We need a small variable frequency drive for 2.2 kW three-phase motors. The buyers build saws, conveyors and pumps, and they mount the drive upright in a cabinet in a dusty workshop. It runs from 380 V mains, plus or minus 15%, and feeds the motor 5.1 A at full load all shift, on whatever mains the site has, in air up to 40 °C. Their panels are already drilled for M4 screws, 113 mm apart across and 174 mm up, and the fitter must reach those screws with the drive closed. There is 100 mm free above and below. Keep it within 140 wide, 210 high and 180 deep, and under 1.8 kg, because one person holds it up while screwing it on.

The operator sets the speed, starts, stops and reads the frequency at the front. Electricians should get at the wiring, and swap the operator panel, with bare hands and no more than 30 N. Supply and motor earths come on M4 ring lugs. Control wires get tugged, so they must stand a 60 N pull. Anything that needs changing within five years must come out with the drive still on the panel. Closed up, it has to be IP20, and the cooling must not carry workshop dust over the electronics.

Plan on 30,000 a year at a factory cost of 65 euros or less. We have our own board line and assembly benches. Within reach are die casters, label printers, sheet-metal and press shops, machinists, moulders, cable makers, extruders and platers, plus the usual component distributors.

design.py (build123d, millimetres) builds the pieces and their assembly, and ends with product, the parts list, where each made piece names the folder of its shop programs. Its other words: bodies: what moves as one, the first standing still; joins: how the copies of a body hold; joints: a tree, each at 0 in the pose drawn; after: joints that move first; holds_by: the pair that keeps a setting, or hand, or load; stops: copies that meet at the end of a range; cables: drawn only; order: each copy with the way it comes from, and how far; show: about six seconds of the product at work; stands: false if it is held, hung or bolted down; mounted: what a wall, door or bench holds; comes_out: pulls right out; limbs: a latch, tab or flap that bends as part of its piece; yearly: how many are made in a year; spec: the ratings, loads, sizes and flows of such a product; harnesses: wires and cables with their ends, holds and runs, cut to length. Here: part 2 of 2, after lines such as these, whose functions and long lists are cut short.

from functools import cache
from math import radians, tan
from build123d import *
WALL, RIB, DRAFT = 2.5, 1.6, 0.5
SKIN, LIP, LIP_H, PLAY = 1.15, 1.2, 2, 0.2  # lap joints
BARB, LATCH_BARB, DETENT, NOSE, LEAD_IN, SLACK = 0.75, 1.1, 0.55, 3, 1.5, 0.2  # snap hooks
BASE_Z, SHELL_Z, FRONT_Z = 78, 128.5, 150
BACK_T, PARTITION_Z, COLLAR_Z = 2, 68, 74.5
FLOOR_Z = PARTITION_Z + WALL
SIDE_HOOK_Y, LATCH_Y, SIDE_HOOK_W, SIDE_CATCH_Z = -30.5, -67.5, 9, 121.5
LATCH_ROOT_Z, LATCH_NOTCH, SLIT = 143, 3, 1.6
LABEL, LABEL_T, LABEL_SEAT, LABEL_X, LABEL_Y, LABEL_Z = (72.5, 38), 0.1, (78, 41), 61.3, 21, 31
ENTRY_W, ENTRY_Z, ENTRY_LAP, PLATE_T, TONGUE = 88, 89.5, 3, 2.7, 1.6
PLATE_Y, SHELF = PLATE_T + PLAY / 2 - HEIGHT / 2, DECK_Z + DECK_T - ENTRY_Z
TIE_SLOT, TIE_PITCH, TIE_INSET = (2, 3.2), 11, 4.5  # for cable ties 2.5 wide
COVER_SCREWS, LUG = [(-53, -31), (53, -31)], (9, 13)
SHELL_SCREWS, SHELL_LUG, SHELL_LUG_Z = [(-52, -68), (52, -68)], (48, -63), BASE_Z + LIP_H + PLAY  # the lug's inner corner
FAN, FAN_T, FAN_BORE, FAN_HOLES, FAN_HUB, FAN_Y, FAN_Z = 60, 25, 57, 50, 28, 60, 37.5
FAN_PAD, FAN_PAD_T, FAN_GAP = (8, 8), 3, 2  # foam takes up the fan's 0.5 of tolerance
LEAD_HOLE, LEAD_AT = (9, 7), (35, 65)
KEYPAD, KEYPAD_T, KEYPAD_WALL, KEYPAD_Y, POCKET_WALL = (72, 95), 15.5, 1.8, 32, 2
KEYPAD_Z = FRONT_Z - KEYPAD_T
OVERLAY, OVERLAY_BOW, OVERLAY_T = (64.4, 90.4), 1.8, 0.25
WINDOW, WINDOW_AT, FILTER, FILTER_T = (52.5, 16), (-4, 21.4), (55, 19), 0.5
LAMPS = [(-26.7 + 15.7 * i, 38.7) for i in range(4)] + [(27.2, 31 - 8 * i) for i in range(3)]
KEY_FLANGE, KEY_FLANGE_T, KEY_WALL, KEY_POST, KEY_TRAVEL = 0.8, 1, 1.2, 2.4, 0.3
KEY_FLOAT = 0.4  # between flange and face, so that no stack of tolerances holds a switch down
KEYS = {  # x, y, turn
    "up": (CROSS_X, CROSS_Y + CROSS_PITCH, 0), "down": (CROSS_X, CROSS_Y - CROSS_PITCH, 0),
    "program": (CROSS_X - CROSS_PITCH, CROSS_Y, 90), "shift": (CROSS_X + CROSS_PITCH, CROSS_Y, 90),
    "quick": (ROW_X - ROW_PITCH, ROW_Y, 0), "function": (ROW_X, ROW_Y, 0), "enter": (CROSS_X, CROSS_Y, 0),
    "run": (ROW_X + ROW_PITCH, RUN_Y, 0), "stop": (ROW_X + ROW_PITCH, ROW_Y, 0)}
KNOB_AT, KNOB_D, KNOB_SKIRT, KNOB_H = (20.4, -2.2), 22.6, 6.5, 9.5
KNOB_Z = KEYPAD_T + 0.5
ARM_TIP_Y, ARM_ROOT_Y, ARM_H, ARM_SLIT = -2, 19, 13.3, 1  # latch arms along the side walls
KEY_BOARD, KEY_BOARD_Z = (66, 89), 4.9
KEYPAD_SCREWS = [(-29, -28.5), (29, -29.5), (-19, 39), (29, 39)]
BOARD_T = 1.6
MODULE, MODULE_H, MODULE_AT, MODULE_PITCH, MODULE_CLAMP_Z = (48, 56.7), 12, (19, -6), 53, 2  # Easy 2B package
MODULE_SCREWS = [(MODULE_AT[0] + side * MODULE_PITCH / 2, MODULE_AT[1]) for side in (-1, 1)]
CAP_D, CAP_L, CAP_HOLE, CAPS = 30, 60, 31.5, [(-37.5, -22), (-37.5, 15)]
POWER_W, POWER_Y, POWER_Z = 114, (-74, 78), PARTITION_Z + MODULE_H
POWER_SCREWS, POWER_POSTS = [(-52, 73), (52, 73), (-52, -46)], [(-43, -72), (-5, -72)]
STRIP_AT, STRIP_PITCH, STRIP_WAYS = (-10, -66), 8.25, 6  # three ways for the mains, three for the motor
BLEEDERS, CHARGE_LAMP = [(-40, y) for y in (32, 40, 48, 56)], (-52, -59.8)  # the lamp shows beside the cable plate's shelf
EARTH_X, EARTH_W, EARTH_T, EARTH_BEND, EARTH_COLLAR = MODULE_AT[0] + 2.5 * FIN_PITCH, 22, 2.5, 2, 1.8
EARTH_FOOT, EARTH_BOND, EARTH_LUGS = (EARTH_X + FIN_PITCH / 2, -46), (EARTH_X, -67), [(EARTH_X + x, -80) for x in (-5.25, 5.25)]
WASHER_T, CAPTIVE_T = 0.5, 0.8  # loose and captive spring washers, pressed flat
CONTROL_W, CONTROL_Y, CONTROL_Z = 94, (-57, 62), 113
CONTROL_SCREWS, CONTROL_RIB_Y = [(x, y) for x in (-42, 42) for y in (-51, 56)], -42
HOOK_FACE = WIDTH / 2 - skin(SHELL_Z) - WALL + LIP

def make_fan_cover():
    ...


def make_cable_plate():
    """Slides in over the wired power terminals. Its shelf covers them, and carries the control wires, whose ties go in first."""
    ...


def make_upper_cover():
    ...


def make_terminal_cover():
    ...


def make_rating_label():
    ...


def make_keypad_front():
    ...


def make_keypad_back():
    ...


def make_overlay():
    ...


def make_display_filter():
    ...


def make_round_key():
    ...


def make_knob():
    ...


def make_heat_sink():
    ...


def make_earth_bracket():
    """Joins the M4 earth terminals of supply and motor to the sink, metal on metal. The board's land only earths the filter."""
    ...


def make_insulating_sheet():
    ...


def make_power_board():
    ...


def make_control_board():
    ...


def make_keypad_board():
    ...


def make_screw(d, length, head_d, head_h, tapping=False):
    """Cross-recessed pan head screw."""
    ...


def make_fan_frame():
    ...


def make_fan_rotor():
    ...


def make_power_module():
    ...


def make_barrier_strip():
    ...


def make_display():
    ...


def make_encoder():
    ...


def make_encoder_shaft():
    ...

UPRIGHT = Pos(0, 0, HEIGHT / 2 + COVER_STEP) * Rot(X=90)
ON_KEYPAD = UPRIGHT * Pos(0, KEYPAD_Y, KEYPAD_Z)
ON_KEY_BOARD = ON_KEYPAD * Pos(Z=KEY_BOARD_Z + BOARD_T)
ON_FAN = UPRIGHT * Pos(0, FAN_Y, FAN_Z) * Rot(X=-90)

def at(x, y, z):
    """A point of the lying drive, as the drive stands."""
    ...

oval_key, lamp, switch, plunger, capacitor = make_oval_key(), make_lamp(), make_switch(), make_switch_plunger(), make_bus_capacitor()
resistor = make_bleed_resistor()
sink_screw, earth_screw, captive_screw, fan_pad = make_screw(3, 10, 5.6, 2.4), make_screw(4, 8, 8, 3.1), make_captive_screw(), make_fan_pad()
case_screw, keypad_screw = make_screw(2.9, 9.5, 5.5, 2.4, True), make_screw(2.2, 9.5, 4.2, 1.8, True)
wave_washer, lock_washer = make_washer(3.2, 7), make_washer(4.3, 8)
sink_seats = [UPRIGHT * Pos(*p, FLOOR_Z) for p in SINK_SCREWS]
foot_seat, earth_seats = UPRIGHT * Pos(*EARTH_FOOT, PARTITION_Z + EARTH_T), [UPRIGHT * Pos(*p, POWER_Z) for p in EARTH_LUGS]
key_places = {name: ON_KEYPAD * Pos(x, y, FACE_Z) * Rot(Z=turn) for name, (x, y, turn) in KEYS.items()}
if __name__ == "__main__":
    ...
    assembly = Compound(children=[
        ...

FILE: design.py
        UPRIGHT * make_upper_cover(),  # Upper cover-1
        UPRIGHT * make_terminal_cover(),  # Terminal cover-1
        UPRIGHT * Pos(0, PLATE_Y, ENTRY_Z + PLAY / 2) * Rot(X=90) * make_cable_plate(),  # Cable plate-1
        UPRIGHT * Pos(LABEL_X, LABEL_Y, LABEL_Z) * Plane.YZ.location * make_rating_label(),  # Rating label-1
        ON_FAN * make_fan_frame(),  # Fan frame-1
        ON_FAN * make_fan_rotor(),  # Fan rotor-1
        ON_FAN * Pos(Z=FAN_T + FAN_GAP) * make_fan_cover(),  # Fan cover-1
        *[ON_FAN * Pos(Z=FAN_T + FAN_GAP - FAN_PAD_T) * p * fan_pad for p in GridLocations(FAN_HOLES, FAN_HOLES, 2, 2)],  # Fan pad
        UPRIGHT * Pos(*MODULE_AT, PARTITION_Z) * make_heat_sink(),  # Heat sink-1
        UPRIGHT * Pos(*MODULE_AT, PARTITION_Z) * make_power_module(),  # Power module-1
        UPRIGHT * Pos(EARTH_X, 0, PARTITION_Z) * make_earth_bracket(),  # Earth bracket-1
        UPRIGHT * Pos(Z=COLLAR_Z) * make_insulating_sheet(),  # Insulating sheet-1
        UPRIGHT * Pos(Z=POWER_Z) * make_power_board(),  # Power board-1
        *[UPRIGHT * Pos(*p, POWER_Z) * capacitor for p in CAPS],  # Bus capacitor
        UPRIGHT * Pos(*STRIP_AT, POWER_Z + BOARD_T) * make_barrier_strip(),  # Barrier strip-1
        *[UPRIGHT * Pos(*p, POWER_Z + BOARD_T) * resistor for p in BLEEDERS],  # Bleed resistor
        UPRIGHT * Pos(*CHARGE_LAMP, POWER_Z + BOARD_T) * lamp,  # Charge lamp-1
        UPRIGHT * Pos(Z=CONTROL_Z) * make_control_board(),  # Control board-1
        *[seat * wave_washer for seat in sink_seats],  # Wave washer
        *[seat * lock_washer for seat in [foot_seat, *earth_seats]],  # Lock washer
        *[seat * Pos(Z=WASHER_T) * sink_screw for seat in sink_seats],  # Sink screw
        *[UPRIGHT * Pos(*p, PARTITION_Z + MODULE_CLAMP_Z) * captive_screw for p in MODULE_SCREWS],  # Module screw
        UPRIGHT * Pos(*EARTH_BOND, POWER_Z + BOARD_T) * captive_screw,  # Filter screw-1
        foot_seat * Pos(Z=WASHER_T) * make_screw(4, 10, 8, 3.1),  # Bracket screw-1
        *[seat * Pos(Z=WASHER_T) * earth_screw for seat in earth_seats],  # Earth screw
        *[UPRIGHT * Pos(*p, SHELL_LUG_Z + WALL) * case_screw for p in SHELL_SCREWS],  # Shell screw
        *[UPRIGHT * Pos(*p, POWER_Z + BOARD_T) * case_screw for p in POWER_SCREWS],  # Power board screw
        *[UPRIGHT * Pos(*p, CONTROL_Z + BOARD_T) * case_screw for p in CONTROL_SCREWS],  # Control board screw
        *[UPRIGHT * Pos(*p, SHELL_Z + WALL) * case_screw for p in COVER_SCREWS],  # Cover screw
        ON_KEYPAD * make_keypad_front(),  # Keypad front-1
        ON_KEYPAD * make_keypad_back(),  # Keypad back-1
        ON_KEYPAD * Pos(Z=KEY_BOARD_Z) * make_keypad_board(),  # Keypad board-1
        ON_KEYPAD * Pos(Z=KEYPAD_T - OVERLAY_T) * make_overlay(),  # Overlay-1
        ON_KEYPAD * Pos(*WINDOW_AT, KEYPAD_T - OVERLAY_T - FILTER_T) * make_display_filter(),  # Display filter-1
        *[ON_KEYPAD * Pos(*p, KEY_BOARD_Z - KEYPAD_WALL) * Rot(X=180) * keypad_screw for p in KEYPAD_SCREWS],  # Keypad screw
        *[place * oval_key for place in list(key_places.values())[:6]],  # Key
        key_places["enter"] * make_round_key(),  # Enter key-1
        key_places["run"] * oval_key,  # Run key-1
        key_places["stop"] * oval_key,  # Stop key-1
        ON_KEYPAD * Pos(*KNOB_AT, KNOB_Z) * make_knob(),  # Knob-1
        *[ON_KEY_BOARD * Pos(x, y) * switch for x, y, _ in KEYS.values()],  # Switch
        *[ON_KEY_BOARD * Pos(x, y) * plunger for x, y, _ in KEYS.values()],  # Switch plunger
        *[ON_KEY_BOARD * Pos(p) * lamp for p in LAMPS],  # LED
        ON_KEY_BOARD * Pos(WINDOW_AT) * make_display(),  # LED display-1
        ON_KEY_BOARD * Pos(KNOB_AT) * make_encoder(),  # Encoder-1
        ON_KEY_BOARD * Pos(KNOB_AT) * make_encoder_shaft(),  # Encoder shaft-1
    ])


def copies(name, count):
    return [f"{name}-{i + 1}" for i in range(count)]


def made(folder, material="PC-ABS V0", finish="#504e66 plastic"):
    return {"folder": folder, "material": material, "finish": finish}


def put(names, way, travel):
    return {"put": [names] if isinstance(names, str) else names, "from": way, "travel": travel}


FRONT, REAR, ABOVE, BELOW, RIGHT = [0, -1, 0], [0, 1, 0], [0, 0, 1], [0, 0, -1], [1, 0, 0]
CAPS_OF_KEYS = dict(zip(KEYS, copies("Key", 6) + ["Enter key-1", "Run key-1", "Stop key-1"]))
LATCHES = {f"{side} {kind}": (i, *sizes) for side, i in (("left", -1), ("right", 1))  # side, y, root, degrees to let go
           for kind, sizes in (("latch", (LATCH_Y, LATCH_ROOT_Z, 3.5)), ("detent", (SIDE_HOOK_Y, SHELL_Z - LIP_H, 4)))}
UNLATCHED = {name: sizes[-1] for name, sizes in LATCHES.items()}  # the detents need no finger: their ramps bend them
KEYPAD_FREED = {"left keypad latch": 4, "right keypad latch": 4}
ON_ITS_BOARD = ["LED display-1", "Encoder-1"] + copies("Switch", 9) + copies("LED", 7)
FAN_UNIT = "axial fan 60 x 60 x 25, 24 V 3 W, ball bearings, with lead and plug"
SWITCH_UNIT = "tact switch 6 x 6 x 5, 1.6 N, surface mount"
ENCODER_UNIT = "rotary encoder EC12, 24 detents, flatted shaft 6 x 17.5"
CAPTIVE_SCREW = {"bought": "pan head screw M4 x 10 with captive conical washer", "material": "bolt steel 23MnB4", "finish": "zinc steel", "grams": 2,
                 "threads": [{"male": True, "d": 4, "pitch": 0.7, "from": [0, 0, 0], "to": [0, 0, CAPTIVE_T - 10]}]}

product = {
    "name": "Variable frequency drive 2.2 kW",
    "yearly": 30000,
    "pieces": {
        "Base": made("base"), "Back plate": made("back_plate"), "Middle shell": made("middle_shell"),
        "Upper cover": made("upper_cover"), "Terminal cover": made("terminal_cover"),
        "Cable plate": made("cable_plate"), "Fan cover": made("fan_cover"), "Fan pad": made("fan_pad", "foam", "black rubber"),
        "Rating label": made("rating_label", "polyester film", "#d8d9e6 plastic"),
        "Heat sink": made("heat_sink", "aluminium 6063-T6", "aluminium"),
        "Earth bracket": made("earth_bracket", "steel DC01", "zinc steel"),
        "Insulating sheet": made("insulating_sheet", "PC V0", "black plastic"),
        "Power board": made("power_board", "FR4", "green plastic"),
        "Control board": made("control_board", "FR4", "green plastic"),
        "Keypad board": made("keypad_board", "FR4", "green plastic"),
        "Keypad front": made("keypad_front", "ABS V0", "#5c5766 plastic"),
        "Keypad back": made("keypad_back", "ABS V0", "#5c5766 plastic"),
        "Overlay": made("overlay", "polyester film", "#8f939e plastic"),
        "Display filter": made("display_filter", "PC", "#2a1518 clear"),
        "Key": made("oval_key", "ABS", "#3a394b plastic"),
        "Run key": made("oval_key", "ABS", "#3c9aa6 plastic"),
        "Stop key": made("oval_key", "ABS", "#c81e23 plastic"),
        "Enter key": made("round_key", "ABS", "#3a394b plastic"),
        "Knob": made("knob", "ABS", "#5e606b plastic"),
        "Fan frame": {"bought": FAN_UNIT, "material": "PBT-GF30 V0", "finish": "black plastic", "grams": 40},
        "Fan rotor": {"bought": FAN_UNIT, "material": "PBT-GF30 V0", "finish": "black plastic", "grams": 25},
        "Power module": {"bought": "IGBT module 1200 V 15 A with rectifier, brake switch and thermistor, Easy 2B, paste applied, 65 W loss",
                         "finish": "white plastic", "grams": 39},
        "Bus capacitor": {"bought": "snap-in electrolytic capacitor 680 uF 400 V 105 C, 30 x 60", "finish": "black plastic", "grams": 64},
        "Barrier strip": {"bought": "barrier terminal strip, 6 ways, pitch 8.25, 600 V 20 A", "finish": "black plastic", "grams": 21},
        "Bleed resistor": {"bought": "metal film resistor 150 kohm 5% 2 W 500 V, 4 x 12, leads bent", "finish": "#9c4a3c plastic", "grams": 0.6},
        "Charge lamp": {"bought": "red 3 mm LED lamp on a spacer, 2 mA type", "finish": "#30161a plastic", "grams": 0.2},
        "Switch": {"bought": SWITCH_UNIT, "finish": "black plastic", "grams": 0.2},
        "Switch plunger": {"bought": SWITCH_UNIT, "finish": "black plastic", "grams": 0.05},
        "Encoder": {"bought": ENCODER_UNIT, "finish": "zinc steel", "grams": 2},
        "Encoder shaft": {"bought": ENCODER_UNIT, "finish": "black plastic", "grams": 0.6},
        "LED": {"bought": "red 3 mm LED lamp on a spacer", "finish": "#30161a plastic", "grams": 0.2},
        "LED display": {"bought": "five-digit seven-segment LED display 0.4 in, red, common cathode", "finish": "#1c1418 plastic", "grams": 7},
        "Sink screw": {"bought": "ISO7045 M3x10"}, "Wave washer": {"bought": "DIN137 M3"},
        "Lock washer": {"bought": "serrated lock washer DIN 6798 A 4.3", "material": "spring steel", "finish": "zinc steel", "grams": 0.14},
        "Module screw": CAPTIVE_SCREW, "Filter screw": CAPTIVE_SCREW,
        "Bracket screw": {"bought": "ISO7045 M4x10"}, "Earth screw": {"bought": "ISO7045 M4x8"}, "Shell screw": {"bought": "TAPPING 2.9x9.5"},
        "Power board screw": {"bought": "TAPPING 2.9x9.5"}, "Control board screw": {"bought": "TAPPING 2.9x9.5"},
        "Cover screw": {"bought": "TAPPING 2.9x9.5"}, "Keypad screw": {"bought": "TAPPING 2.2x9.5"},
    },
    "bodies": {"housing": ["Base-1"], "knob": ["Knob-1", "Encoder shaft-1"], "rotor": ["Fan rotor-1"], "cover": ["Terminal cover-1"],
               "keypad": ["Keypad front-1", "Keypad back-1", "Keypad board-1", "Overlay-1", "Display filter-1"] + copies("Keypad screw", 4) + ON_ITS_BOARD,
               **{name: [cap, f"Switch plunger-{i}"] for i, (name, cap) in enumerate(CAPS_OF_KEYS.items(), 1)}},
    "joins": [
        *[[name, "Base-1", "snap"] for name in ("Back plate-1", "Fan cover-1", "Middle shell-1")],
        ["Upper cover-1", "Middle shell-1", "snap"], ["Knob-1", "Encoder shaft-1", "press"],
        ["Rating label-1", "Base-1", "glue"], ["Insulating sheet-1", "Base-1", "glue"],
        ["Overlay-1", "Keypad front-1", "glue"], ["Display filter-1", "Keypad front-1", "glue"],
        *[[name, "Fan cover-1", "glue"] for name in copies("Fan pad", 4)],
        *[[name, "Power board-1", "solder"]
          for name in ["Power module-1", "Barrier strip-1", "Charge lamp-1"] + copies("Bus capacitor", 2) + copies("Bleed resistor", 4)],
        *[[name, "Keypad board-1", "solder"] for name in ON_ITS_BOARD],
    ],
    "joints": [
        {"name": "keypad", "type": "slide", "on": "housing", "moves": "keypad", "at": at(0, KEYPAD_Y, KEYPAD_Z), "axis": FRONT, "range": [0, 30],
         "comes_out": True, "after": KEYPAD_FREED, "holds_by": ["Keypad front-1", "Upper cover-1"]},
        {"name": "knob", "type": "hinge", "on": "keypad", "moves": "knob", "at": at(KNOB_AT[0], KEYPAD_Y + KNOB_AT[1], FRONT_Z), "axis": REAR,
         "holds_by": ["Encoder-1", "Encoder shaft-1"]},
        {"name": "fan", "type": "hinge", "on": "housing", "moves": "rotor", "at": at(0, FAN_Y + FAN_T / 2, FAN_Z), "axis": BELOW},
        {"name": "cover", "type": "slide", "on": "housing", "moves": "cover", "at": at(0, LATCH_Y, SHELL_Z), "axis": FRONT, "range": [0, 40],
         "comes_out": True, "after": UNLATCHED, "holds_by": ["Terminal cover-1", "Middle shell-1"]},
        # Below 0 only the cap floats, and the plunger stays at its own stop
        *[{"name": name, "type": "slide", "on": "keypad", "moves": name, "at": at(x, KEYPAD_Y + y, FRONT_Z), "axis": REAR, "range": [-KEY_FLOAT, KEY_TRAVEL]}
          for name, (x, y, _) in KEYS.items()],
    ],
    "limbs": [{"name": name, "of": "Terminal cover-1", "at": at(i * HOOK_FACE, y, root), "axis": [0, 0, i], "range": [0, bend],
               "box": [[i * HOOK_FACE - 2, y - (SIDE_HOOK_W + 1) / 2, SIDE_CATCH_Z - 2 * NOSE], [i * HOOK_FACE + 2, y + (SIDE_HOOK_W + 1) / 2, root]]}
              for name, (i, y, root, bend) in LATCHES.items()] + [
        {"name": name, "of": "Keypad front-1", "at": at(i * (KEYPAD[0] / 2 - 1), KEYPAD_Y + ARM_ROOT_Y, KEYPAD_Z + ARM_H / 2), "axis": [0, i, 0], "range": [0, bend],
         "box": [[i * KEYPAD[0] / 2 - 2.5, ARM_TIP_Y - 0.5, -2 * NOSE], [i * KEYPAD[0] / 2 + 2.5, ARM_ROOT_Y, ARM_H + PLAY]]}
        for i, (name, bend) in zip((-1, 1), KEYPAD_FREED.items())],
    "stops": [{"joint": "cover", "at": 0, "between": ["Terminal cover-1", "Middle shell-1"]},
              {"joint": "keypad", "at": 0, "between": ["Keypad front-1", "Upper cover-1"]}] + [stop for i, (name, cap) in enumerate(CAPS_OF_KEYS.items(), 1) for stop in (
        {"joint": name, "at": -KEY_FLOAT, "between": [cap, "Keypad front-1"]},
        {"joint": name, "at": KEY_TRAVEL, "between": [f"Switch plunger-{i}", f"Switch-{i}"]})],
    "order": [
        {"put": ["Base-1"]}, put("Heat sink-1", REAR, 80), put(copies("Wave washer", 4), FRONT, 30), put(copies("Sink screw", 4), FRONT, 30),
        put("Back plate-1", REAR, 20),
        put("Earth bracket-1", FRONT, 30), put(copies("Lock washer", 3), FRONT, 30), put(["Bracket screw-1"] + copies("Earth screw", 2), FRONT, 30),
        put("Insulating sheet-1", FRONT, 20),
        {"group": "power stage", "steps": [
            {"put": ["Power board-1"]}, put(["Power module-1"] + copies("Bus capacitor", 2), REAR, 10), put(["Barrier strip-1", "Charge lamp-1"] + copies("Bleed resistor", 4), FRONT, 10)]},
        put("@power stage", FRONT, 80), put(copies("Module screw", 2), FRONT, 40), put(copies("Power board screw", 3) + ["Filter screw-1"], FRONT, 30),
        put(["Fan frame-1", "Fan rotor-1"], ABOVE, 40),
        {"group": "grille", "steps": [{"put": ["Fan cover-1"]}, put(copies("Fan pad", 4), BELOW, 20)]}, put("@grille", ABOVE, 30),
        put("Middle shell-1", FRONT, 30), put(copies("Shell screw", 2), FRONT, 60),
        put("Control board-1", FRONT, 30), put(copies("Control board screw", 4), FRONT, 30), put("Cable plate-1", FRONT, 50),
        put("Upper cover-1", FRONT, 20), put(copies("Cover screw", 2), FRONT, 40),
        {"group": "keypad", "steps": [
            {"put": ["Keypad front-1"]}, put(list(CAPS_OF_KEYS.values()), REAR, 25),
            {"group": "key board", "steps": [
                {"put": ["Keypad board-1"]}, put(copies("Switch", 9) + copies("Switch plunger", 9), FRONT, 10),
                put(["LED display-1"] + copies("LED", 7), FRONT, 10), put(["Encoder-1", "Encoder shaft-1"], FRONT, 10)]},
            put("@key board", REAR, 35), put("Keypad back-1", REAR, 15), put(copies("Keypad screw", 4), REAR, 20),
            put("Display filter-1", FRONT, 15), put("Overlay-1", FRONT, 15), put("Knob-1", FRONT, 15)]},
        put("@keypad", FRONT, 30), put("Terminal cover-1", FRONT, 40), put("Rating label-1", RIGHT, 10),
    ],
    # The installer's mains, motor, earth and control cables, and their ties, are left out
    "harnesses": [
        # The fan unplugs in its well from a lead that stays in the drive
        {"name": "Fan supply", "after": "Filter screw-1",
         "ends": {"power": {"board": "Power board-1", "ref": "J3"},
                  "well": {"on": "Base-1", "by": "JST SM 2", "at": at(*LEAD_AT, FAN_Z), "out": FRONT, "row": ABOVE, "mates": "Fan lead.plug"}},
         "runs": [["well", 85, at(*LEAD_AT, FLOOR_Z + 2), at(LEAD_AT[0], POWER_Y[1] + 4, BASE_Z), at(LEAD_AT[0], POWER_Y[1] + 2, POWER_Z + 18), "power"]],
         "wires": [["+24V", "power.1", "well.1", "AWG26 red", 0.13], ["FAN_MINUS", "power.2", "well.2", "AWG26 black", 0.13]]},
        {"name": "Fan lead", "after": "Fan frame-1",
         "ends": {"fan": {"on": "Fan frame-1", "by": "lead", "at": at(FAN / 2, FAN_Y + FAN_T - 4, FAN_Z + 22), "out": RIGHT, "row": ABOVE, "pitch": 1.2},
                  "plug": {"on": "Base-1", "by": "JST SM 2", "at": at(*LEAD_AT, FAN_Z), "out": REAR, "row": ABOVE, "mates": "Fan supply.well"}},
         "runs": [["fan", 65, at(LEAD_AT[0], FAN_Y + 14, FAN_Z - 15), "plug"]],
         "wires": [["+24V", "plug.1", "fan.1", "AWG26 red", 0.13], ["FAN_MINUS", "plug.2", "fan.2", "AWG26 black", 0.13]]},
        {"name": "Board link", "after": "Control board screw-4",
         "ends": {"power": {"board": "Power board-1", "ref": "J2", "exit": ABOVE}, "control": {"board": "Control board-1", "ref": "J1", "exit": ABOVE}},
         "runs": [["power", 60, "control"]],
         "cables": [{"kind": "ribbon 26-way", "from": "power", "to": "control", "amps": 0.3}]},
        {"name": "Keypad lead", "after": "Control board screw-4",
         "ends": {"control": {"board": "Control board-1", "ref": "J2"}, "keypad": {"board": "Keypad board-1", "ref": "J1"}},
         "runs": [["control", 115, at(25, 40, CONTROL_Z + 15), "keypad"]],
         "wires": [[net, f"control.{pin}", f"keypad.{pin}", f"AWG26 {colour}", 0.1]
                   for pin, (net, colour) in enumerate({"+5V": "red", "GND": "black", "TO_KEYPAD": "white", "FROM_KEYPAD": "yellow"}.items(), 1)]},
    ],
    "show": [
        {"move": UNLATCHED, "seconds": 0.2}, {"move": {"cover": 40}, "seconds": 0.8}, {"move": {"cover": 0}, "seconds": 0.8},
        {"move": dict.fromkeys(LATCHES, 0), "seconds": 0.2}, {"light": True, "seconds": 0.4},
        {"move": {"run": KEY_TRAVEL}, "seconds": 0.3}, {"move": {"run": 0}, "seconds": 0.3},
        {"move": {"knob": 300, "fan": 2880}, "seconds": 2.6, "steady": True},
        {"move": {"stop": KEY_TRAVEL}, "seconds": 0.4}, {"move": {"stop": 0}, "seconds": 0.4},
    ],
    "stands": False, "mounted": ["Base-1"],
    # The volts are three-phase, and the watts are those at the motor's shaft
    "spec": {"volts": 380, "watts": 2200, "ip": 20, "size": [124.4, 160, 185.4], "grams": 1500,
             "loads": [{"on": "Cable plate-1", "newtons": 60, "way": [0, 0, -1], "at": at(0, PLATE_Y + TIE_INSET, ENTRY_Z + SHELF)}],  # pull on a tied cable
             "mates": [["Base-1", "holes 113 x 174"], ["Earth bracket-1", "M4"]]},
}
